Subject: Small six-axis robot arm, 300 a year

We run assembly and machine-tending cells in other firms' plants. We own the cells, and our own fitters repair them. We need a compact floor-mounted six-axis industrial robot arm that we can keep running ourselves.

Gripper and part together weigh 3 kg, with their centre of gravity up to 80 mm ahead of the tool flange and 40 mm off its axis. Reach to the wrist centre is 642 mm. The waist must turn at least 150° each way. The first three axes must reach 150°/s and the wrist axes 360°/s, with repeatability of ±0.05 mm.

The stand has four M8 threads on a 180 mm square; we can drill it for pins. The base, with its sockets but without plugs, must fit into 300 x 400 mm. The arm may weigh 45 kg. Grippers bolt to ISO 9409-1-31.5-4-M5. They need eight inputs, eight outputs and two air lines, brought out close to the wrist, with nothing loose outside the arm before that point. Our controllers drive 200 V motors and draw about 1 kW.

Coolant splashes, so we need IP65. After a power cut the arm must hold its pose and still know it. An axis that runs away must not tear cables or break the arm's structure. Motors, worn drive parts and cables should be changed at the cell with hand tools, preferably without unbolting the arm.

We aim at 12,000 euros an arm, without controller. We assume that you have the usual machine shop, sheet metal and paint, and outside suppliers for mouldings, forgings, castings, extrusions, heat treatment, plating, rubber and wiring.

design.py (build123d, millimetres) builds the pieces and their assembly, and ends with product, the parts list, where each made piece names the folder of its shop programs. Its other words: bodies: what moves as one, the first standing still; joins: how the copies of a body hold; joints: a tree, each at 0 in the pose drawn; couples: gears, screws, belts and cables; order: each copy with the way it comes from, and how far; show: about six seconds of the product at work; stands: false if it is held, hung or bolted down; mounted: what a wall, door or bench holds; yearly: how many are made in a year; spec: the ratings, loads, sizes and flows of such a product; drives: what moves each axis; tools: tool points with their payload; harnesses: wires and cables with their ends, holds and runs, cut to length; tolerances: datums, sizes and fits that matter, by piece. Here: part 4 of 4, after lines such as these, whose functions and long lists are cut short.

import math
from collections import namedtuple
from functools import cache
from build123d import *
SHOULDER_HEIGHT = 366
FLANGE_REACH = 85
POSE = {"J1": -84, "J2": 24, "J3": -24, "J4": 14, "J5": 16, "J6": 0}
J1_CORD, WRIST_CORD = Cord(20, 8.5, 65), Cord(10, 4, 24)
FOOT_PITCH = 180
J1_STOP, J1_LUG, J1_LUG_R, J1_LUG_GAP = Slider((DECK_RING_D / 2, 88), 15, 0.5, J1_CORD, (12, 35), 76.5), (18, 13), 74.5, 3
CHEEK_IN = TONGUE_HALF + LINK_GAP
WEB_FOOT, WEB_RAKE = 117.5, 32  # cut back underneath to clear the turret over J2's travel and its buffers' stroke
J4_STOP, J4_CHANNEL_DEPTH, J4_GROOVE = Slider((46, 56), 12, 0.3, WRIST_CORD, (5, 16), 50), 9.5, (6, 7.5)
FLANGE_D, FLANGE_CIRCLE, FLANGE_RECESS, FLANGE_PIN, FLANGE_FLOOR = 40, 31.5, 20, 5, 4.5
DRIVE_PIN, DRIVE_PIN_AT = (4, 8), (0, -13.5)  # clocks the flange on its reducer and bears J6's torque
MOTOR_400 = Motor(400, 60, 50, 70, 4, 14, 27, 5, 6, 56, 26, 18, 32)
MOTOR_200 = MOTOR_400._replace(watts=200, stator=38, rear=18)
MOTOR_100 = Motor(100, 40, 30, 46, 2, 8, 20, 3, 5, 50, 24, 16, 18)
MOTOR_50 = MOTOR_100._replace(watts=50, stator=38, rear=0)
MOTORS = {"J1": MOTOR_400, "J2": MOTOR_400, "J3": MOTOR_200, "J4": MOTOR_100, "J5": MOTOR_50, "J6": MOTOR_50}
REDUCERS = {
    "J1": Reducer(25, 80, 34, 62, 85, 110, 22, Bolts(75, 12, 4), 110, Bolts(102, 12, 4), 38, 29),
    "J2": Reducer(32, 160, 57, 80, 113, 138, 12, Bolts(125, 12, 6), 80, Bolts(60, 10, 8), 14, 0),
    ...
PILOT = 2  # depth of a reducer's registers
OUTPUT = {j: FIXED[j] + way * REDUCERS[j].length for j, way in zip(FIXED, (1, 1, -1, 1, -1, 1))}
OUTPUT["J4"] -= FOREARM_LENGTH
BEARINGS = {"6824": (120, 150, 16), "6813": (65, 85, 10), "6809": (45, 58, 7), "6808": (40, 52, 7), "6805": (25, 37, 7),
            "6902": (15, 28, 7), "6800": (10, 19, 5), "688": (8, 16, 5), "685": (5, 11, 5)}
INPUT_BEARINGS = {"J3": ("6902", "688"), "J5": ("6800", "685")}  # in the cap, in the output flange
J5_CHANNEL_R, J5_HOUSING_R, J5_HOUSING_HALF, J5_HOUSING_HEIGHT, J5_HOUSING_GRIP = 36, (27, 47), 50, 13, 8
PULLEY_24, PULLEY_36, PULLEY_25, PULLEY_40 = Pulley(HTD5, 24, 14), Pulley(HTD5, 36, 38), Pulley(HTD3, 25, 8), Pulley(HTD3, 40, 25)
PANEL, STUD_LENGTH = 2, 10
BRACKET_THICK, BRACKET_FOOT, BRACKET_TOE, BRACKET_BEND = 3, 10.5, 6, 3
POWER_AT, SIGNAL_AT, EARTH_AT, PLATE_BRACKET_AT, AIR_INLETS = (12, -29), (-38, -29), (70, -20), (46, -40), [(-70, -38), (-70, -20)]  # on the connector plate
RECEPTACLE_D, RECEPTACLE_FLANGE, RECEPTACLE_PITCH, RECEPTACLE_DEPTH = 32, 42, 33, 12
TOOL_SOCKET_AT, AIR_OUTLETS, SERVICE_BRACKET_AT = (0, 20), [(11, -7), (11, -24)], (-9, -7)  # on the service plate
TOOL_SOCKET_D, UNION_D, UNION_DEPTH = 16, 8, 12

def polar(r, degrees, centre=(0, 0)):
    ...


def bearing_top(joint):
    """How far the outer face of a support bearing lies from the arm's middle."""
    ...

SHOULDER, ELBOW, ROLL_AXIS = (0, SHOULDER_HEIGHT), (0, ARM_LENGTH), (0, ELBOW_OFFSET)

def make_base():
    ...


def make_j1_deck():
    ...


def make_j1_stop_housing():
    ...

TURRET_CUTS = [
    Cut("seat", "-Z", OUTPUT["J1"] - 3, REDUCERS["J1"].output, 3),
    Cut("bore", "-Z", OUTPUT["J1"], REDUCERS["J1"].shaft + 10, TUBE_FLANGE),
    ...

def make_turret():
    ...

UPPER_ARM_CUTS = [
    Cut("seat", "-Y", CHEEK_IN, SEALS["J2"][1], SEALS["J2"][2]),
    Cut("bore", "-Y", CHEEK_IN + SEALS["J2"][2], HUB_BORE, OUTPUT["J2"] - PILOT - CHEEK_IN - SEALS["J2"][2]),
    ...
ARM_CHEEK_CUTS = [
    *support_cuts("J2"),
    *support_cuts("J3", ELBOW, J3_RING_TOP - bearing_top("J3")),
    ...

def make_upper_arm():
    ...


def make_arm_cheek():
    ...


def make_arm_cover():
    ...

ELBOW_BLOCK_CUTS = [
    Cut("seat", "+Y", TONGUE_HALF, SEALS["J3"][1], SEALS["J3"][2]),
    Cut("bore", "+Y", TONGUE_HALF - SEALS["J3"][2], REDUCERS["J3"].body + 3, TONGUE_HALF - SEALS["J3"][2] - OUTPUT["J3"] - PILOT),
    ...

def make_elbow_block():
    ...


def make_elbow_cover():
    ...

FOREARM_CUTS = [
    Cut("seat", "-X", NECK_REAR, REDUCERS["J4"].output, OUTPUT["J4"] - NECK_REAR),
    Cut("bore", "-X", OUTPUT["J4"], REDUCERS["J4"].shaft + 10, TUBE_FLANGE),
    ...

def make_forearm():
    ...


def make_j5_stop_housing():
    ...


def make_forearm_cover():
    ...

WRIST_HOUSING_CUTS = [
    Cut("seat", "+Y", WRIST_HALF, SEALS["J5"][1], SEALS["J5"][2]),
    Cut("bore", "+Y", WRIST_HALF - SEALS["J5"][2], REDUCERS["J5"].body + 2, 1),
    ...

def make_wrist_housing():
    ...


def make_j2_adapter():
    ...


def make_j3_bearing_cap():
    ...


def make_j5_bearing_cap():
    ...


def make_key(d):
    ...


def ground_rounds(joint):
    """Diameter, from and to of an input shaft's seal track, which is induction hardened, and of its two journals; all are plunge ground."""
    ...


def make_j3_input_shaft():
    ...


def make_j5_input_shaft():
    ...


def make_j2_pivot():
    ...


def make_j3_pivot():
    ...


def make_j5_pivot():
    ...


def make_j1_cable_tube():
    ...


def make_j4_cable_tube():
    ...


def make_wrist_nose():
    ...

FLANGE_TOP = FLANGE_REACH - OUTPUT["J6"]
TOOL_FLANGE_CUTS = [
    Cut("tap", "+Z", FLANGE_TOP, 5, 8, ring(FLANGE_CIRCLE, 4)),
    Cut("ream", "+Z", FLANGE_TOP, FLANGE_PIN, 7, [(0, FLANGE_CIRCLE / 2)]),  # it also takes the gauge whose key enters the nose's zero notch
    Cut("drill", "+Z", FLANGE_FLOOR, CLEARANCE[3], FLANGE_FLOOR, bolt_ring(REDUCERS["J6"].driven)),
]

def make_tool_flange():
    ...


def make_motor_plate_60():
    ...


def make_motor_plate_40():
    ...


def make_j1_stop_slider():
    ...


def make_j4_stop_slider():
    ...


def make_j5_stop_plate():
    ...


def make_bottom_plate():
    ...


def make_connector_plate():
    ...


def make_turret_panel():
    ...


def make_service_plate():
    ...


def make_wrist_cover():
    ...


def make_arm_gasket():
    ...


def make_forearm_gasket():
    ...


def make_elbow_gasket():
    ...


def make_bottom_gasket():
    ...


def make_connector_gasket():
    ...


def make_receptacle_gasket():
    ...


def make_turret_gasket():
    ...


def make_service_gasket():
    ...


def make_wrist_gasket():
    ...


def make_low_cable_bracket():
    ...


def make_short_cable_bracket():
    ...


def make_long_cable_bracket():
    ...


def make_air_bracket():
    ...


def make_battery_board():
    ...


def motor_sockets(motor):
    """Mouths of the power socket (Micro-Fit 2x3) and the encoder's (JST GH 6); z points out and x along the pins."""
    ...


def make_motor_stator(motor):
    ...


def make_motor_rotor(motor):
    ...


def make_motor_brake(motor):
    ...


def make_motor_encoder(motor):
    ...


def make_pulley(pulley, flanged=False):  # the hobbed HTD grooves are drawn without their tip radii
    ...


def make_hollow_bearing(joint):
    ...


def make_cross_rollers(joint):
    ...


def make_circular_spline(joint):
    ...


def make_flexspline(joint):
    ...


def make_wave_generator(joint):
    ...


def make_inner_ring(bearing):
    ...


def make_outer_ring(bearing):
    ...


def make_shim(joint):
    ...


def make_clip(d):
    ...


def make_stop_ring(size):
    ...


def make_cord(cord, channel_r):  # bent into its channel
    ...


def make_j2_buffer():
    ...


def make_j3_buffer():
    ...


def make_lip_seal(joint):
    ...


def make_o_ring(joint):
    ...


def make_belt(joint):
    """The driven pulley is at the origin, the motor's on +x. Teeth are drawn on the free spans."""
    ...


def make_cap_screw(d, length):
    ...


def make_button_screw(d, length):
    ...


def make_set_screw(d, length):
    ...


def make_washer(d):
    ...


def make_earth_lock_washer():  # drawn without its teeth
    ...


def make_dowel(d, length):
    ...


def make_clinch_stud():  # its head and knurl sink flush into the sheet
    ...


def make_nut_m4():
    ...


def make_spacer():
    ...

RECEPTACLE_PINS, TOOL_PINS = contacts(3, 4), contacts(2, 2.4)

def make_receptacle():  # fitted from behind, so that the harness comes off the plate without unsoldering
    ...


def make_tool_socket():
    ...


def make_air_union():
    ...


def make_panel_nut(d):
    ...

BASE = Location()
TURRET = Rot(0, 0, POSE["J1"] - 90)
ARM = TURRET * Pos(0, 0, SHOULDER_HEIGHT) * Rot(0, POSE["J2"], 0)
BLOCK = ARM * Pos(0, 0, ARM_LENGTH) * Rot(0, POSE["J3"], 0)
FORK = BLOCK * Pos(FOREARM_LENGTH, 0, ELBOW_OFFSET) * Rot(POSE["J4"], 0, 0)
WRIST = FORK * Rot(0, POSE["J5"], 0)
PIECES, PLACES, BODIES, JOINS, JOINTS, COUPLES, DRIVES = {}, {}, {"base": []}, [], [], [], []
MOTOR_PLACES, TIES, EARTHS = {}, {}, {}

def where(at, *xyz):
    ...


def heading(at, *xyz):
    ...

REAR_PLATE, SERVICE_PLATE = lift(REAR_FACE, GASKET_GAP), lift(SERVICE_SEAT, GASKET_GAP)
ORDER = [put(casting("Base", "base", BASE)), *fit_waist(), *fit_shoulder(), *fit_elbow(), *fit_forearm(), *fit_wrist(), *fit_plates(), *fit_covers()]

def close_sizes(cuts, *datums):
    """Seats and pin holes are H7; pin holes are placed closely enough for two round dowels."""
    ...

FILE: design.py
TOLERANCES = {
    "Turret": close_sizes(TURRET_CUTS, (40, 0, OUTPUT["J1"]), (REDUCERS["J1"].output / 2, 0, OUTPUT["J1"] - 1.5)),
    "Upper arm": close_sizes(UPPER_ARM_CUTS, (0, OUTPUT["J2"], 0), (REDUCERS["J2"].output / 2, OUTPUT["J2"] - 1, 0)),
    "Arm cheek": close_sizes(ARM_CHEEK_CUTS, (0, -CHEEK_IN, WEB_FOOT), (BEARINGS["6824"][1] / 2, 8 - bearing_top("J2"), 0)),
    "Elbow block": close_sizes(ELBOW_BLOCK_CUTS, (8, OUTPUT["J3"], 0), (REDUCERS["J3"].output / 2, OUTPUT["J3"] + 1, 0)),
    "Forearm": close_sizes(FOREARM_CUTS, (OUTPUT["J4"], 25, 0), (OUTPUT["J4"] - 2, REDUCERS["J4"].output / 2, 0)),
    "Wrist housing": close_sizes(WRIST_HOUSING_CUTS, (0, OUTPUT["J5"], 0), (REDUCERS["J5"].output / 2, OUTPUT["J5"] + 1, 0)),
    **{f"{joint} input shaft": {"general": "ISO 2768-mK", "features": [{"at": [d / 2, 0, (start + end) / 2], "size": size, "ra": 0.4} for (d, start, end), size in zip(ground_rounds(joint), ("h8", "js5", "js5"))]}
       for joint in INPUT_BEARINGS},
    "Tool flange": {"general": "ISO 2768-mK", "datums": [[FLANGE_RECESS / 2, 0, 0], [REDUCERS["J6"].output / 2, 0, -PILOT / 2]],
                    "features": [{"at": [FLANGE_D / 2, 0, FLANGE_TOP - 3], "size": "h8"}, {"at": [FLANGE_RECESS / 2, 0, FLANGE_TOP - 3], "size": "H7"}, *close_sizes(TOOL_FLANGE_CUTS)["features"]]},
}

# ================================================================ wiring
# Amplifiers, brake outputs and the two-channel stop circuit are in the controller; a stop cuts the drives and lets the brakes close.
# 200 V three-phase from six amplifiers, by the power receptacle to each motor's power plug: J1 and J2 2.8 A (8.4 peak), J3 1.6 A (4.8), J4 0.9 A (2.7), J5 and J6 0.6 A (1.8)
# 24 V from six brake outputs, by the same plugs: 0.3 A each. Each motor's phases are twisted together, and so are its brake's wires
# Protective earth: a wire to each motor, and an AWG16 chain (0.05 ohm to the wrist) over a screw in every link; each ring is crimped on both its wires
# 5 V 0.6 A from the controller, by the signal receptacle and the battery board's fuse to the six encoders
# Each encoder's RS-485 data runs in a screened twisted pair; the screens meet on the board and go to earth in the controller
# 3.6 V from the board's three lithium cells keeps the encoders' turn counts while the supply is off
# 24 V 1 A for the tool, eight inputs and eight outputs, from the signal receptacle by two plugs to the tool socket; two 4 mm air lines, 7 bar at most
# Every wire is insulated for 600 V, so that all may lie together, and every solder cup is sleeved. Through J1, J3, J4 and J5 they lie loose and greased, and each twists or bends by itself.
PHASE_WIRE = {400: ("AWG20", 0.5, 2.9, 2.8), 200: ("AWG22", 0.34, 2.5, 1.6), 100: ("AWG26", 0.14, 1.9, 0.9), 50: ("AWG26", 0.14, 1.9, 0.6)}  # gauge, mm2, three of them across, amps
DATA_CABLE = ("1x2x0.08 screened twisted pair", 2.7)
WRIST_DATA_CABLE = ("1x2x0.05 thin-jacket screened twisted pair", 2)  # flexes through J5: cores 0.7 across, a served screen, a 0.2 jacket
INSULATION = "PTFE torsion 600 V"
ROLL_TURN = [(-166, -22, 12), (-186, -48, 6), (-206, -24, -6)]
# A flat spiral between a tie on the cheek and one on the pivot winds and unwinds with J3; from there on the harness turns with the elbow, so that nothing twists
ELBOW_TURN = [(x, -86, z) for x, z in (polar(r, angle, ELBOW) for r, angle in ((50, -30), (50, 20), (50, 70), (49, 115), (47, 155), (36, 192)))]
PITCH_TURN = [(0, -82, 38), (38, -82, 5), (16, -82, -35), (-40, -82, -38), (-62, -83, -14), (-25, -83, 4)]  # a spiral into the pivot takes up J5's swing
TOOL_NETS = {"tool inputs": ["TOOL_24V", "TOOL_0V", *(f"TOOL_IN{k}" for k in range(1, 9))], "tool outputs": [f"TOOL_OUT{k}" for k in range(1, 9)]}
TOOL_WIRES = [(net, f"{plug}.{pin}") for plug, nets in TOOL_NETS.items() for pin, net in enumerate(nets, 1)]
# The base's harness ends in the cable cheek, in plugs that pass the J2 pivot beside the motor; the arm's ends in the forearm, in plugs that pass the J4 tube
Inline = namedtuple("Inline", "near beyond plug at out")  # the harnesses on its two sides; out: the way that the near one's wires leave
INLINE_PLUGS = {"arm power": Inline("Base", "Arm", "Micro-Fit 2x9", (-44, -82, 188), (0, 0, -1)), "arm encoder": Inline("Base", "Arm", "DF11 2x9", (-28, -82, 186), (0, 0, -1)),
                "arm tool": Inline("Base", "Arm", "DF11 2x10", (-12, -82, 186), (0, 0, -1)),
                "tool inputs": Inline("Arm", "Tool", "DF11 2x5", (-122, -44, -24), (0, 0, 1)), "tool outputs": Inline("Arm", "Tool", "DF11 2x4", (-122, -28, -24), (0, 0, 1)),
                "J6 power": Inline("Arm", "Wrist", "Micro-Fit 2x3", (-122, -70, 36), (-1, 0, 0)), "J6 encoder": Inline("Arm", "Wrist", "DF11 2x3", (-118, -70, 20), (-1, 0, 0))}
INLINE_LINKS = {"Base": (ARM, "upper arm"), "Arm": (FORK, "forearm")}
FAR_AXES = ("J4", "J5", "J6")  # these pass the plugs in the cable cheek, on six pins each


def solder_cups(copy, plate, centre, pins):
    at = plate * Pos(*centre, PANEL - RECEPTACLE_DEPTH)
    return {"on": copy, "by": "solder", "at": where(at, 0, 0, 0), "out": heading(at, 0, 0, -1), "row": heading(at, 1, 0, 0), "pins": {str(k): where(at, *pin, 0) for k, pin in enumerate(pins, 1)}}


def tie(name, bundle, link, *along, over_foot=False):
    (copy, at), off = TIES[name], bundle / 2 + 0.2
    return {"tie": copy, "at": where(at, -off - BRACKET_THICK if over_foot else off, 0, 0), "along": heading(link, *along)}


def breakout(link, at, along):
    return {"at": where(link, *at), "along": heading(link, *along)}


def plugged(copy, by, at):
    return {"on": copy, "by": by, "at": where(at, 0, 0, 0), "out": heading(at, 0, 0, 1), "row": heading(at, 1, 0, 0)}


def inline_plugs(harness):
    ends = {}
    for name, (near, beyond, plug, at, out) in INLINE_PLUGS.items():
        (link, body), own = INLINE_LINKS[near], harness == near
        if harness in (near, beyond):
            ends[name] = {"by": plug, "at": where(link, *at), "out": heading(link, *(v if own else -v for v in out)), "row": heading(link, 0, 1, 0), "body": body, "mates": f"{beyond if own else near}.{name}"}
    return ends


def air_lines(*pairs):
    """Ends and hoses between two pairs of unions; each is given by the number of its first copy and by its side, 1 for the collar's."""
    ends = {}
    for name, (first, side) in zip(("in", "out"), pairs):
        for k in (0, 1):
            at = PLACES["Air union"][first + k - 1]
            ends[f"air {name} {k + 1}"] = {"on": f"Air union-{first + k}", "by": "fitting", "at": where(at, 0, 0, side * UNION_DEPTH), "out": heading(at, 0, 0, side)}
    return ends, [{"kind": "PU hose 4x2.5", "d": 4, "from": f"air in {k}", "to": f"air out {k}"} for k in (1, 2)]


def earth_rings(*names):
    return {f"{name} earth": {"on": copy, "by": "ring M4", "at": where(at, 0, 0, 0), "out": heading(at, 1, 0, 0), "row": heading(at, 0, 0, 1)} for name in names for copy, at in [EARTHS[name]]}


def earth_chain(*pins):
    return [["PE", a, b, f"AWG16 green-yellow {INSULATION}"] for a, b in zip(pins, pins[1:])]


def motor_plugs(joint, name):
    motor, (at, parts) = MOTORS[joint], MOTOR_PLACES[joint]
    power, encoder = motor_sockets(motor)
    return {f"{name} power": plugged(parts[2], "Micro-Fit 2x3", at * power), f"{name} encoder": plugged(parts[3 if motor.rear is None else 2], "JST GH 6", at * encoder)}


def data_pair(joint):
    return [(f"SD{joint[1]}_A", "blue"), (f"SD{joint[1]}_B", "violet")]


def motor_leads(joint, name, power, encoder, used=0, data=DATA_CABLE):
    """An axis's single wires and its twisted ones, to the plugs called name, after the pins used there; power and encoder are the ends that they come from, each with the pins used before them."""
    (gauge, area, triple, amps), source = PHASE_WIRE[MOTORS[joint].watts], {"power": power, "encoder": encoder}

    def wire(plug, pin, net, kind, load):
        end, before = source[plug]
        return [net, f"{end}.{before + pin}", f"{name} {plug}.{used + pin}", f"{kind} {INSULATION}", load]

    def twisted(plug, first, kind, d, load, cores):
        end, before = source[plug]
        return {"kind": f"{kind} robot cable, {INSULATION}", "d": d, "from": end, "to": f"{name} {plug}",
                "cores": [[net, str(before + pin), str(used + pin), colour, load] for pin, (net, colour) in enumerate(cores, first)]}

    wires = [wire("power", 4, "PE", f"{gauge} green-yellow", 0),
             wire("encoder", 1, "+5V", "AWG28 red", 0.1), wire("encoder", 2, "GND", "AWG28 black", 0.1), wire("encoder", 3, "VBAT", "AWG28 orange", 0)]
    return wires, [twisted("power", 1, f"3x{area} twisted", triple, amps, [(f"{joint}_U", "red"), (f"{joint}_V", "white"), (f"{joint}_W", "black")]),
                   twisted("power", 5, "2x0.14 twisted", 1.7, 0.3, [(f"{joint}_BRAKE", "yellow"), (f"{joint}_BRAKE_RETURN", "brown")]),
                   twisted("encoder", 4, *data, 0, [*data_pair(joint), ("SCREEN", "screen")])]


def tool_wires(end, first, to=None):
    """To the two plugs in the forearm, or pin by pin to one plug."""
    return [[net, f"{end}.{first + k}", f"{to}.{k + 1}" if to else plug, f"{'AWG26' if k < 2 else 'AWG28'} grey {INSULATION}", 1 if k < 2 else 0.05] for k, (net, plug) in enumerate(TOOL_WIRES)]


def covered(cover, *via):
    return {"via": list(via), "cover": cover}


def tool_harness():
    """Soldered to the tool socket on the bench."""
    ends = {"tool": solder_cups("Tool socket-1", SERVICE_PLATE, TOOL_SOCKET_AT, TOOL_PINS), **inline_plugs("Tool")}
    return {"name": "Tool", "after": "Panel nut M16-1", "ends": ends, "runs": [["tool", 70, plug] for plug in TOOL_NETS], "wires": tool_wires("tool", 1)}


def wrist_harness():
    """Led through the J5 pivot and tied before the nose goes in. Its tails are long enough to be plugged and earthed with the nose held off."""
    rings, plugs = earth_rings("fork", "wrist"), motor_plugs("J6", "motor")
    wires, cables = motor_leads("J6", "motor", ("J6 power", 0), ("J6 encoder", 0), data=WRIST_DATA_CABLE)
    holds = {"fork": tie("fork", 6, FORK, 1, 0, 0), "wrist": tie("wrist", 6, WRIST, 0, 1, 0)}
    runs = [["J6 power", 50, "fork"], ["J6 encoder", 50, "fork"], ["fork earth", 65, "fork"], ["fork", 380, *(where(FORK, *spot) for spot in PITCH_TURN), "wrist"],
            ["wrist", 82, where(WRIST, -26, -25, 13), where(WRIST, -42, -15, 19), "motor power"],
            ["wrist", 96, where(WRIST, -24, -24, 12), where(WRIST, -42, -16, 22), "motor encoder"],
            ["wrist", 105, where(WRIST, 0, -24, -20), where(WRIST, -12, -2, -34), where(WRIST, 4, 12, -34), "wrist earth"]]
    return {"name": "Wrist", "after": "J5 belt-1", "ends": {**inline_plugs("Wrist"), **plugs, **rings}, "holds": holds, "runs": runs,
            "wires": wires + earth_chain(*(f"{name}.1" for name in rings)), "cables": cables}


def base_harness():
    """Fed in from the base, its plugs one behind the other."""
    rings = earth_rings("plate", "base", "turret", "arm foot")
    fittings, cables = air_lines((5, -1), (1, 1))
    ends = {"power": solder_cups("Power receptacle-1", REAR_PLATE, POWER_AT, RECEPTACLE_PINS), "signal": solder_cups("Signal receptacle-1", REAR_PLATE, SIGNAL_AT, RECEPTACLE_PINS),
            **{name: {"board": "Battery board-1", "ref": ref} for name, ref in (("near encoders", "J1"), ("link", "J2"), ("far encoders", "J3"))}, **rings, **fittings, **inline_plugs("Base")}
    wires = earth_chain("power.37", *(f"{name}.1" for name in rings))
    wires += [[net, f"signal.{pin}", f"link.{pin}", f"{kind} {INSULATION}", load]
              for net, pin, kind, load in (("+5V_IN", 1, "AWG24 red", 0.6), ("GND", 2, "AWG24 black", 0.6), ("BAT_SENSE", 15, "AWG28 orange", 0), ("SCREEN", 16, "AWG24 grey", 0))]
    wires += tool_wires("signal", 17, "arm tool")
    for k, joint in enumerate(MOTORS):
        sources = ("power", 6 * k), ("near encoders", 6 * k) if k < 2 else ("far encoders", 6 * (k - 2))
        if joint in FAR_AXES:
            leads, twisted = motor_leads(joint, "arm", *sources, 6 * FAR_AXES.index(joint))
        else:
            ends |= motor_plugs(joint, joint)
            leads, twisted = motor_leads(joint, joint, *sources)
        wires += leads + [[net, f"signal.{2 * k + pin}", f"link.{2 * k + pin}", f"AWG28 {colour} {INSULATION}"] for pin, (net, colour) in enumerate(data_pair(joint), 3)]
        cables += twisted
    holds = {"rear": breakout(BASE, (-8, 134, 54), (-1, 0, 0)), "box": tie("box", 16, BASE, -1, 0, 0), "throat": tie("throat", 16, BASE, 0, -0.2, -1),
             "base": tie("base", 15, BASE, -0.4, -0.9, 0), "turret": tie("turret", 15.5, TURRET, 0, -0.83, 0.56),
             "arm foot": tie("arm foot", 13.5, ARM, 0, 0, 1)}
    runs = [covered("shrink", "power", 72, "box"), covered("twisted", "signal", 80, "link"), ["signal", 80, "rear"], ["plate earth", 85, "box"], ["air in 1", 110, "rear"], ["air in 2", 110, "rear"],
            ["near encoders", 80, "rear"], ["far encoders", 95, "rear"], ["rear", 38, "box"],
            covered("braid", "box", 255, [-76, 128, 88], [-45, 122, 120], [20, 132, 122], "throat"),  # this loop lets the connector plate come out to change the cells
            ["throat", 75, "base earth"], ["throat", 95, "J1 power"], ["throat", 110, "J1 encoder"], covered("braid", "throat", 140, [41, 96, 44], "base"),
            ["base", 375, [22, -8, 36], [0, 0, 75], [0, 0, 128], [0, 0, 210], [0, 0, 280], "turret"],
            ["turret", 120, "turret earth"], ["turret", 100, where(TURRET, -42, -30, SHOULDER_HEIGHT - 25), "J2 power"], ["turret", 105, where(TURRET, -34, -55, SHOULDER_HEIGHT - 28), "J2 encoder"],
            covered("braid", "turret", 242, where(TURRET, 0, -66, SHOULDER_HEIGHT - 39), where(ARM, 0, -90, 0), "arm foot"),
            ["arm foot", 95, where(ARM, 8, -58, 163), "J3 power"], ["arm foot", 105, where(ARM, 6, -58, 174), "J3 encoder"], ["arm foot", 65, "arm foot earth"],
            ["arm foot", 60, "arm power"], ["arm foot", 55, "arm encoder"], ["arm foot", 50, "arm tool"], ["arm foot", 85, "air out 1"], ["arm foot", 65, "air out 2"]]
    return {"name": "Base", "after": "@connector gasket", "ends": ends, "holds": holds, "runs": runs, "wires": wires, "cables": cables}


def arm_harness():
    """Fed in from the cable cheek through the J3 pivot and the J4 tube, its plugs one behind the other."""
    rings = earth_rings("arm head", "elbow", "forearm")
    fittings, cables = air_lines((1, -1), (3, -1))
    ends = {**inline_plugs("Arm"), **motor_plugs("J4", "J4"), **motor_plugs("J5", "J5"), **rings, **fittings}
    wires = earth_chain(*(f"{name}.1" for name in rings)) + tool_wires("arm tool", 1)
    for k, joint in enumerate(FAR_AXES):
        leads, twisted = motor_leads(joint, joint, ("arm power", 6 * k), ("arm encoder", 6 * k))
        wires += leads
        cables += twisted
    holds = {"arm head": tie("arm head", 12.5, ARM, 0.26, 0, 0.97), "pivot": tie("pivot", 12, BLOCK, 0.97, 0, -0.26),
             "elbow": tie("elbow", 12.5, BLOCK, 0.6, 0.55, 0.6, over_foot=True), "forearm": tie("forearm", 12.5, FORK, 1, 0, 0)}
    runs = [["arm power", 90, "arm head"], ["arm encoder", 80, "arm head"], ["arm tool", 70, "arm head"], ["air in 1", 36, "arm head"], ["air in 2", 35, "arm head"], ["arm head earth", 80, "arm head"],
            ["arm head", 266, *(where(ARM, *spot) for spot in ELBOW_TURN), "pivot"], ["pivot", 108, where(BLOCK, 6, -55, -8), "elbow"],
            ["elbow", 90, where(BLOCK, -10, -8, 28), "J4 power"], ["elbow", 120, where(BLOCK, -16, -8, 34), "J4 encoder"], ["elbow", 85, where(BLOCK, -20, -12, 26), "elbow earth"],
            ["elbow", 395, where(BLOCK, 40, *ROLL_AXIS), where(BLOCK, 106, *ROLL_AXIS), *(where(FORK, *spot) for spot in ROLL_TURN), "forearm"],  # a turn in the forearm takes up J4's roll
            ["forearm", 68, "air out 1"], ["forearm", 66, "air out 2"], ["forearm", 95, "tool inputs"], ["forearm", 85, "tool outputs"], ["forearm", 100, "J5 power"], ["forearm", 105, "J5 encoder"],
            ["forearm", 110, "J6 power"], ["forearm", 105, "J6 encoder"], ["forearm", 130, "forearm earth"]]
    return {"name": "Arm", "after": "@connector gasket", "ends": ends, "holds": holds, "runs": runs, "wires": wires, "cables": cables}


HARNESSES = [wrist_harness(), tool_harness(), arm_harness(), base_harness()]


def reach_to(seconds, **angles):
    return {"move": {joint: angle - POSE[joint] for joint, angle in angles.items()}, "seconds": seconds}


if __name__ == "__main__":
    assembly = Compound(children=[
        *[at * make_base() for at in PLACES["Base"]],  # Base
        *[at * make_j1_deck() for at in PLACES["J1 deck"]],  # J1 deck
        *[at * make_lip_seal("J1") for at in PLACES["J1 lip seal"]],  # J1 lip seal
        *[at * make_circular_spline("J1") for at in PLACES["J1 circular spline"]],  # J1 circular spline
        *[at * make_cross_rollers("J1") for at in PLACES["J1 cross roller bearing"]],  # J1 cross roller bearing
        *[at * make_flexspline("J1") for at in PLACES["J1 flexspline"]],  # J1 flexspline
        *[at * make_wave_generator("J1") for at in PLACES["J1 wave generator"]],  # J1 wave generator
        *[at * make_hollow_bearing("J1") for at in PLACES["J1 input bearing"]],  # J1 input bearing
        *[at * make_lip_seal("J1 input") for at in PLACES["J1 input lip seal"]],  # J1 input lip seal
        *[at * make_pulley(PULLEY_36) for at in PLACES["Pulley 36"]],  # Pulley 36
        *[at * make_set_screw(4, 6) for at in PLACES["Set screw M4x6"]],  # Set screw M4x6
        *[at * make_j1_cable_tube() for at in PLACES["J1 cable tube"]],  # J1 cable tube
        *[at * make_cap_screw(4, 30) for at in PLACES["Cap screw M4x30"]],  # Cap screw M4x30
        *[at * make_o_ring("J1") for at in PLACES["J1 O-ring"]],  # J1 O-ring
        *[at * make_key(14) for at in PLACES["Key 5x14"]],  # Key 5x14
        *[at * make_turret() for at in PLACES["Turret"]],  # Turret
        *[at * make_earth_lock_washer() for at in PLACES["Earth lock washer"]],  # Earth lock washer
        *[at * make_cap_screw(4, 6) for at in PLACES["Cap screw M4x6"]],  # Cap screw M4x6
        *[at * make_j2_buffer() for at in PLACES["J2 buffer"]],  # J2 buffer
        *[at * make_cap_screw(4, 10) for at in PLACES["Cap screw M4x10"]],  # Cap screw M4x10
        *[at * make_low_cable_bracket() for at in PLACES["Low cable bracket"]],  # Low cable bracket
        *[at * make_short_cable_bracket() for at in PLACES["Short cable bracket"]],  # Short cable bracket
        *[at * make_cap_screw(6, 20) for at in PLACES["Cap screw M6x20"]],  # Cap screw M6x20
        *[at * make_j1_stop_slider() for at in PLACES["J1 stop slider"]],  # J1 stop slider
        *[at * make_dowel(*J1_STOP.pin) for at in PLACES["J1 stop pin"]],  # J1 stop pin
        *[at * make_cord(J1_CORD, J1_STOP.radii[1]) for at in PLACES["J1 buffer"]],  # J1 buffer
        *[at * make_j1_stop_housing() for at in PLACES["J1 stop housing"]],  # J1 stop housing
        *[at * make_cap_screw(6, 45) for at in PLACES["Cap screw M6x45"]],  # Cap screw M6x45
        *[at * make_cap_screw(4, 16) for at in PLACES["Cap screw M4x16"]],  # Cap screw M4x16
        *[at * make_pulley(PULLEY_24, True) for at in PLACES["Flanged pulley 24"]],  # Flanged pulley 24
        *[at * make_motor_stator(MOTOR_400) for at in PLACES["Motor 400 W stator"]],  # Motor 400 W stator
        *[at * make_motor_rotor(MOTOR_400) for at in PLACES["Motor 400 W rotor"]],  # Motor 400 W rotor
        *[at * make_motor_brake(MOTOR_400) for at in PLACES["Motor 400 W brake"]],  # Motor 400 W brake
        *[at * make_motor_encoder(MOTOR_400) for at in PLACES["Motor 400 W encoder"]],  # Motor 400 W encoder
        *[at * make_motor_plate_60() for at in PLACES["Motor plate 60"]],  # Motor plate 60
        *[at * make_washer(6) for at in PLACES["Washer M6"]],  # Washer M6
        *[at * make_cap_screw(6, 16) for at in PLACES["Cap screw M6x16"]],  # Cap screw M6x16
        *[at * make_belt("J1") for at in PLACES["J1 belt"]],  # J1 belt
        *[at * make_dowel(6, 16) for at in PLACES["Dowel 6x16"]],  # Dowel 6x16
        *[at * make_upper_arm() for at in PLACES["Upper arm"]],  # Upper arm
        *[at * make_lip_seal("J2") for at in PLACES["J2 lip seal"]],  # J2 lip seal
        *[at * make_j2_adapter() for at in PLACES["J2 adapter"]],  # J2 adapter
        *[at * make_circular_spline("J2") for at in PLACES["J2 circular spline"]],  # J2 circular spline
        *[at * make_cross_rollers("J2") for at in PLACES["J2 cross roller bearing"]],  # J2 cross roller bearing
        *[at * make_flexspline("J2") for at in PLACES["J2 flexspline"]],  # J2 flexspline
        *[at * make_wave_generator("J2") for at in PLACES["J2 wave generator"]],  # J2 wave generator
        *[at * make_cap_screw(4, 12) for at in PLACES["Cap screw M4x12"]],  # Cap screw M4x12
        *[at * make_washer(5) for at in PLACES["Washer M5"]],  # Washer M5
        *[at * make_cap_screw(5, 10) for at in PLACES["Cap screw M5x10"]],  # Cap screw M5x10
        *[at * make_o_ring("J2") for at in PLACES["J2 O-ring"]],  # J2 O-ring
        *[at * make_cap_screw(6, 25) for at in PLACES["Cap screw M6x25"]],  # Cap screw M6x25
        *[at * make_cap_screw(8, 20) for at in PLACES["Cap screw M8x20"]],  # Cap screw M8x20
        *[at * make_circular_spline("J3") for at in PLACES["J3 circular spline"]],  # J3 circular spline
        *[at * make_cross_rollers("J3") for at in PLACES["J3 cross roller bearing"]],  # J3 cross roller bearing
        *[at * make_flexspline("J3") for at in PLACES["J3 flexspline"]],  # J3 flexspline
        *[at * make_wave_generator("J3") for at in PLACES["J3 wave generator"]],  # J3 wave generator
        *[at * make_j3_input_shaft() for at in PLACES["J3 input shaft"]],  # J3 input shaft
        *[at * make_j3_bearing_cap() for at in PLACES["J3 bearing cap"]],  # J3 bearing cap
        *[at * make_pulley(PULLEY_24) for at in PLACES["Pulley 24"]],  # Pulley 24
        *[at * make_clip(REDUCERS["J3"].shaft) for at in PLACES["J3 clip"]],  # J3 clip
        *[at * make_shim("J3") for at in PLACES["J3 shim"]],  # J3 shim
        *[at * make_lip_seal("J3 input") for at in PLACES["J3 input lip seal"]],  # J3 input lip seal
        *[at * make_inner_ring("6902") for at in PLACES["Bearing 6902 inner ring"]],  # Bearing 6902 inner ring
        *[at * make_outer_ring("6902") for at in PLACES["Bearing 6902 outer ring"]],  # Bearing 6902 outer ring
        *[at * make_inner_ring("688") for at in PLACES["Bearing 688 inner ring"]],  # Bearing 688 inner ring
        *[at * make_outer_ring("688") for at in PLACES["Bearing 688 outer ring"]],  # Bearing 688 outer ring
        *[at * make_o_ring("J3") for at in PLACES["J3 O-ring"]],  # J3 O-ring
        *[at * make_cap_screw(5, 30) for at in PLACES["Cap screw M5x30"]],  # Cap screw M5x30
        *[at * make_j4_stop_slider() for at in PLACES["J4 stop slider"]],  # J4 stop slider
        *[at * make_dowel(*J4_STOP.pin) for at in PLACES["J4 stop pin"]],  # J4 stop pin
        *[at * make_cord(WRIST_CORD, J4_STOP.radii[1]) for at in PLACES["J4 buffer"]],  # J4 buffer
        *[at * make_air_bracket() for at in PLACES["Air bracket"]],  # Air bracket
        *[at * make_elbow_block() for at in PLACES["Elbow block"]],  # Elbow block
        *[at * make_lip_seal("J3") for at in PLACES["J3 lip seal"]],  # J3 lip seal
        *[at * make_lip_seal("J4") for at in PLACES["J4 lip seal"]],  # J4 lip seal
        *[at * make_arm_cheek() for at in PLACES["Arm cheek"]],  # Arm cheek
        *[at * make_j3_buffer() for at in PLACES["J3 buffer"]],  # J3 buffer
        *[at * make_cap_screw(5, 16) for at in PLACES["Cap screw M5x16"]],  # Cap screw M5x16
        *[at * make_j2_pivot() for at in PLACES["J2 pivot"]],  # J2 pivot
        *[at * make_inner_ring("6824") for at in PLACES["Bearing 6824 inner ring"]],  # Bearing 6824 inner ring
        *[at * make_outer_ring("6824") for at in PLACES["Bearing 6824 outer ring"]],  # Bearing 6824 outer ring
        *[at * make_lip_seal("J2 pivot") for at in PLACES["J2 pivot lip seal"]],  # J2 pivot lip seal
        *[at * make_cap_screw(4, 40) for at in PLACES["Cap screw M4x40"]],  # Cap screw M4x40
        *[at * make_j3_pivot() for at in PLACES["J3 pivot"]],  # J3 pivot
        *[at * make_inner_ring("6813") for at in PLACES["Bearing 6813 inner ring"]],  # Bearing 6813 inner ring
        *[at * make_outer_ring("6813") for at in PLACES["Bearing 6813 outer ring"]],  # Bearing 6813 outer ring
        *[at * make_lip_seal("J3 pivot") for at in PLACES["J3 pivot lip seal"]],  # J3 pivot lip seal
        *[at * make_cap_screw(4, 35) for at in PLACES["Cap screw M4x35"]],  # Cap screw M4x35
        *[at * make_motor_stator(MOTOR_200) for at in PLACES["Motor 200 W stator"]],  # Motor 200 W stator
        *[at * make_motor_rotor(MOTOR_200) for at in PLACES["Motor 200 W rotor"]],  # Motor 200 W rotor
        *[at * make_motor_brake(MOTOR_200) for at in PLACES["Motor 200 W brake"]],  # Motor 200 W brake
        *[at * make_motor_encoder(MOTOR_200) for at in PLACES["Motor 200 W encoder"]],  # Motor 200 W encoder
        *[at * make_belt("J3") for at in PLACES["J3 belt"]],  # J3 belt
        *[at * make_circular_spline("J4") for at in PLACES["J4 circular spline"]],  # J4 circular spline
        *[at * make_cross_rollers("J4") for at in PLACES["J4 cross roller bearing"]],  # J4 cross roller bearing
        *[at * make_flexspline("J4") for at in PLACES["J4 flexspline"]],  # J4 flexspline
        *[at * make_wave_generator("J4") for at in PLACES["J4 wave generator"]],  # J4 wave generator
        *[at * make_hollow_bearing("J4") for at in PLACES["J4 input bearing"]],  # J4 input bearing
        *[at * make_lip_seal("J4 input") for at in PLACES["J4 input lip seal"]],  # J4 input lip seal
        *[at * make_pulley(PULLEY_40) for at in PLACES["Pulley 40"]],  # Pulley 40
        *[at * make_set_screw(3, 5) for at in PLACES["Set screw M3x5"]],  # Set screw M3x5
        *[at * make_j4_cable_tube() for at in PLACES["J4 cable tube"]],  # J4 cable tube
        *[at * make_cap_screw(3, 25) for at in PLACES["Cap screw M3x25"]],  # Cap screw M3x25
        *[at * make_o_ring("J4") for at in PLACES["J4 O-ring"]],  # J4 O-ring
        *[at * make_key(8) for at in PLACES["Key 3x8"]],  # Key 3x8
        *[at * make_forearm() for at in PLACES["Forearm"]],  # Forearm
        *[at * make_cap_screw(3, 12) for at in PLACES["Cap screw M3x12"]],  # Cap screw M3x12
        *[at * make_pulley(PULLEY_25, True) for at in PLACES["Flanged pulley 25"]],  # Flanged pulley 25
        *[at * make_motor_stator(MOTOR_100) for at in PLACES["Motor 100 W stator"]],  # Motor 100 W stator
        *[at * make_motor_rotor(MOTOR_100) for at in PLACES["Motor 100 W rotor"]],  # Motor 100 W rotor
        *[at * make_motor_brake(MOTOR_100) for at in PLACES["Motor 100 W brake"]],  # Motor 100 W brake
        *[at * make_motor_encoder(MOTOR_100) for at in PLACES["Motor 100 W encoder"]],  # Motor 100 W encoder
        *[at * make_motor_plate_40() for at in PLACES["Motor plate 40"]],  # Motor plate 40
        *[at * make_washer(4) for at in PLACES["Washer M4"]],  # Washer M4
        *[at * make_belt("J4") for at in PLACES["J4 belt"]],  # J4 belt
        *[at * make_wrist_housing() for at in PLACES["Wrist housing"]],  # Wrist housing
        *[at * make_lip_seal("J5") for at in PLACES["J5 lip seal"]],  # J5 lip seal
        *[at * make_circular_spline("J5") for at in PLACES["J5 circular spline"]],  # J5 circular spline
        *[at * make_cross_rollers("J5") for at in PLACES["J5 cross roller bearing"]],  # J5 cross roller bearing
        *[at * make_flexspline("J5") for at in PLACES["J5 flexspline"]],  # J5 flexspline
        *[at * make_wave_generator("J5") for at in PLACES["J5 wave generator"]],  # J5 wave generator
        *[at * make_j5_input_shaft() for at in PLACES["J5 input shaft"]],  # J5 input shaft
        *[at * make_j5_bearing_cap() for at in PLACES["J5 bearing cap"]],  # J5 bearing cap
        *[at * make_pulley(PULLEY_25) for at in PLACES["Pulley 25"]],  # Pulley 25
        *[at * make_clip(REDUCERS["J5"].shaft) for at in PLACES["J5 clip"]],  # J5 clip

        *[at * make_shim("J5") for at in PLACES["J5 shim"]],  # J5 shim
        *[at * make_lip_seal("J5 input") for at in PLACES["J5 input lip seal"]],  # J5 input lip seal
        *[at * make_inner_ring("6800") for at in PLACES["Bearing 6800 inner ring"]],  # Bearing 6800 inner ring
        *[at * make_outer_ring("6800") for at in PLACES["Bearing 6800 outer ring"]],  # Bearing 6800 outer ring
        *[at * make_inner_ring("685") for at in PLACES["Bearing 685 inner ring"]],  # Bearing 685 inner ring
        *[at * make_outer_ring("685") for at in PLACES["Bearing 685 outer ring"]],  # Bearing 685 outer ring
        *[at * make_o_ring("J5") for at in PLACES["J5 O-ring"]],  # J5 O-ring
        *[at * make_cap_screw(3, 20) for at in PLACES["Cap screw M3x20"]],  # Cap screw M3x20
        *[at * make_dowel(*DRIVE_PIN) for at in PLACES["J6 drive pin"]],  # J6 drive pin
        *[at * make_wrist_nose() for at in PLACES["Wrist nose"]],  # Wrist nose
        *[at * make_circular_spline("J6") for at in PLACES["J6 circular spline"]],  # J6 circular spline
        *[at * make_cross_rollers("J6") for at in PLACES["J6 cross roller bearing"]],  # J6 cross roller bearing
        *[at * make_flexspline("J6") for at in PLACES["J6 flexspline"]],  # J6 flexspline
        *[at * make_wave_generator("J6") for at in PLACES["J6 wave generator"]],  # J6 wave generator
        *[at * make_motor_stator(MOTOR_50) for at in PLACES["Motor 50 W stator"]],  # Motor 50 W stator
        *[at * make_motor_rotor(MOTOR_50) for at in PLACES["Motor 50 W rotor"]],  # Motor 50 W rotor
        *[at * make_motor_brake(MOTOR_50) for at in PLACES["Motor 50 W brake"]],  # Motor 50 W brake
        *[at * make_motor_encoder(MOTOR_50) for at in PLACES["Motor 50 W encoder"]],  # Motor 50 W encoder
        *[at * make_washer(3) for at in PLACES["Washer M3"]],  # Washer M3
        *[at * make_cap_screw(3, 6) for at in PLACES["Cap screw M3x6"]],  # Cap screw M3x6
        *[at * make_o_ring("J6") for at in PLACES["J6 O-ring"]],  # J6 O-ring
        *[at * make_cap_screw(3, 30) for at in PLACES["Cap screw M3x30"]],  # Cap screw M3x30
        *[at * make_tool_flange() for at in PLACES["Tool flange"]],  # Tool flange
        *[at * make_cap_screw(3, 10) for at in PLACES["Cap screw M3x10"]],  # Cap screw M3x10
        *[at * make_lip_seal("J6") for at in PLACES["J6 lip seal"]],  # J6 lip seal
        *[at * make_j5_pivot() for at in PLACES["J5 pivot"]],  # J5 pivot
        *[at * make_inner_ring("6809") for at in PLACES["Bearing 6809 inner ring"]],  # Bearing 6809 inner ring
        *[at * make_outer_ring("6809") for at in PLACES["Bearing 6809 outer ring"]],  # Bearing 6809 outer ring
        *[at * make_lip_seal("J5 pivot") for at in PLACES["J5 pivot lip seal"]],  # J5 pivot lip seal
        *[at * make_j5_stop_plate() for at in PLACES["J5 stop plate"]],  # J5 stop plate
        *[at * make_cap_screw(3, 35) for at in PLACES["Cap screw M3x35"]],  # Cap screw M3x35
        *[at * make_j5_stop_housing() for at in PLACES["J5 stop housing"]],  # J5 stop housing
        *[at * make_cord(WRIST_CORD, J5_CHANNEL_R) for at in PLACES["J5 buffer"]],  # J5 buffer
        *[at * make_button_screw(4, 8) for at in PLACES["Button screw M4x8"]],  # Button screw M4x8
        *[at * make_belt("J5") for at in PLACES["J5 belt"]],  # J5 belt
        *[at * make_cap_screw(3, 40) for at in PLACES["Cap screw M3x40"]],  # Cap screw M3x40
        *[at * make_service_plate() for at in PLACES["Service plate"]],  # Service plate
        *[at * make_air_union() for at in PLACES["Air union"]],  # Air union
        *[at * make_panel_nut(8) for at in PLACES["Panel nut M8"]],  # Panel nut M8
        *[at * make_tool_socket() for at in PLACES["Tool socket"]],  # Tool socket
        *[at * make_panel_nut(16) for at in PLACES["Panel nut M16"]],  # Panel nut M16
        *[at * make_long_cable_bracket() for at in PLACES["Long cable bracket"]],  # Long cable bracket
        *[at * make_clinch_stud() for at in PLACES["Bracket stud"]],  # Bracket stud
        *[at * make_nut_m4() for at in PLACES["Nut M4"]],  # Nut M4
        *[at * make_connector_plate() for at in PLACES["Connector plate"]],  # Connector plate
        *[at * make_spacer() for at in PLACES["Board spacer"]],  # Board spacer
        *[at * make_receptacle_gasket() for at in PLACES["Receptacle gasket"]],  # Receptacle gasket
        *[at * make_receptacle() for at in PLACES["Power receptacle"]],  # Power receptacle
        *[at * make_receptacle() for at in PLACES["Signal receptacle"]],  # Signal receptacle
        *[at * make_button_screw(3, 8) for at in PLACES["Button screw M3x8"]],  # Button screw M3x8
        *[at * make_clinch_stud() for at in PLACES["Earth stud"]],  # Earth stud
        *[at * make_battery_board() for at in PLACES["Battery board"]],  # Battery board
        *[at * make_button_screw(3, 6) for at in PLACES["Button screw M3x6"]],  # Button screw M3x6
        *[at * make_service_gasket() for at in PLACES["Service gasket"]],  # Service gasket
        *[at * make_stop_ring(3) for at in PLACES["Stop ring M3"]],  # Stop ring M3
        *[at * make_connector_gasket() for at in PLACES["Connector gasket"]],  # Connector gasket
        *[at * make_stop_ring(4) for at in PLACES["Stop ring M4"]],  # Stop ring M4
        *[at * make_button_screw(4, 10) for at in PLACES["Button screw M4x10"]],  # Button screw M4x10
        *[at * make_bottom_gasket() for at in PLACES["Bottom gasket"]],  # Bottom gasket
        *[at * make_bottom_plate() for at in PLACES["Bottom plate"]],  # Bottom plate
        *[at * make_arm_gasket() for at in PLACES["Arm gasket"]],  # Arm gasket
        *[at * make_arm_cover() for at in PLACES["Arm cover"]],  # Arm cover
        *[at * make_elbow_gasket() for at in PLACES["Elbow gasket"]],  # Elbow gasket
        *[at * make_elbow_cover() for at in PLACES["Elbow cover"]],  # Elbow cover
        *[at * make_forearm_gasket() for at in PLACES["Forearm gasket"]],  # Forearm gasket
        *[at * make_forearm_cover() for at in PLACES["Forearm cover"]],  # Forearm cover
        *[at * make_cap_screw(3, 16) for at in PLACES["Cap screw M3x16"]],  # Cap screw M3x16
        *[at * make_turret_gasket() for at in PLACES["Turret gasket"]],  # Turret gasket
        *[at * make_turret_panel() for at in PLACES["Turret panel"]],  # Turret panel
        *[at * make_wrist_gasket() for at in PLACES["Wrist gasket"]],  # Wrist gasket
        *[at * make_wrist_cover() for at in PLACES["Wrist cover"]],  # Wrist cover
    ])

product = {
    "name": "Six-axis industrial robot arm, 3 kg payload, 642 mm reach",
    "yearly": 300,
    "pieces": PIECES,
    "bodies": BODIES,
    "joins": JOINS,
    "joints": sorted(JOINTS, key=lambda joint: joint["name"]),
    "couples": COUPLES,
    "drives": sorted(DRIVES, key=lambda drive: drive["joint"]),
    "tools": [{"on": "Tool flange-1", "at": where(WRIST, FLANGE_REACH, 0, 0), "payload_kg": 3}],
    "order": ORDER,
    "harnesses": HARNESSES,
    "tolerances": TOLERANCES,
    "show": [reach_to(1.2, J1=-60, J2=55, J3=5, J4=0, J5=30, J6=0), reach_to(0.8, J1=-60, J2=20, J3=0, J4=0, J5=70, J6=90),
             reach_to(1.3, J1=20, J2=-15, J3=-20, J4=110, J5=-60, J6=-180), reach_to(1.2, J1=95, J2=25, J3=-10, J4=0, J5=75, J6=180),
             reach_to(0.7, J1=95, J2=70, J3=-35, J4=0, J5=55, J6=180), reach_to(1.5, **POSE)],
    "stands": False,
    "mounted": ["Base-1"],  # on four M8 screws with spherical washers, and two pins
    "spec": {"grams": 41000, "volts": 200, "watts": 1000, "ip": 65, "mates": [["Tool flange-1", "PCD 31.5"], ["Base-1", f"holes {FOOT_PITCH}"]]},
}
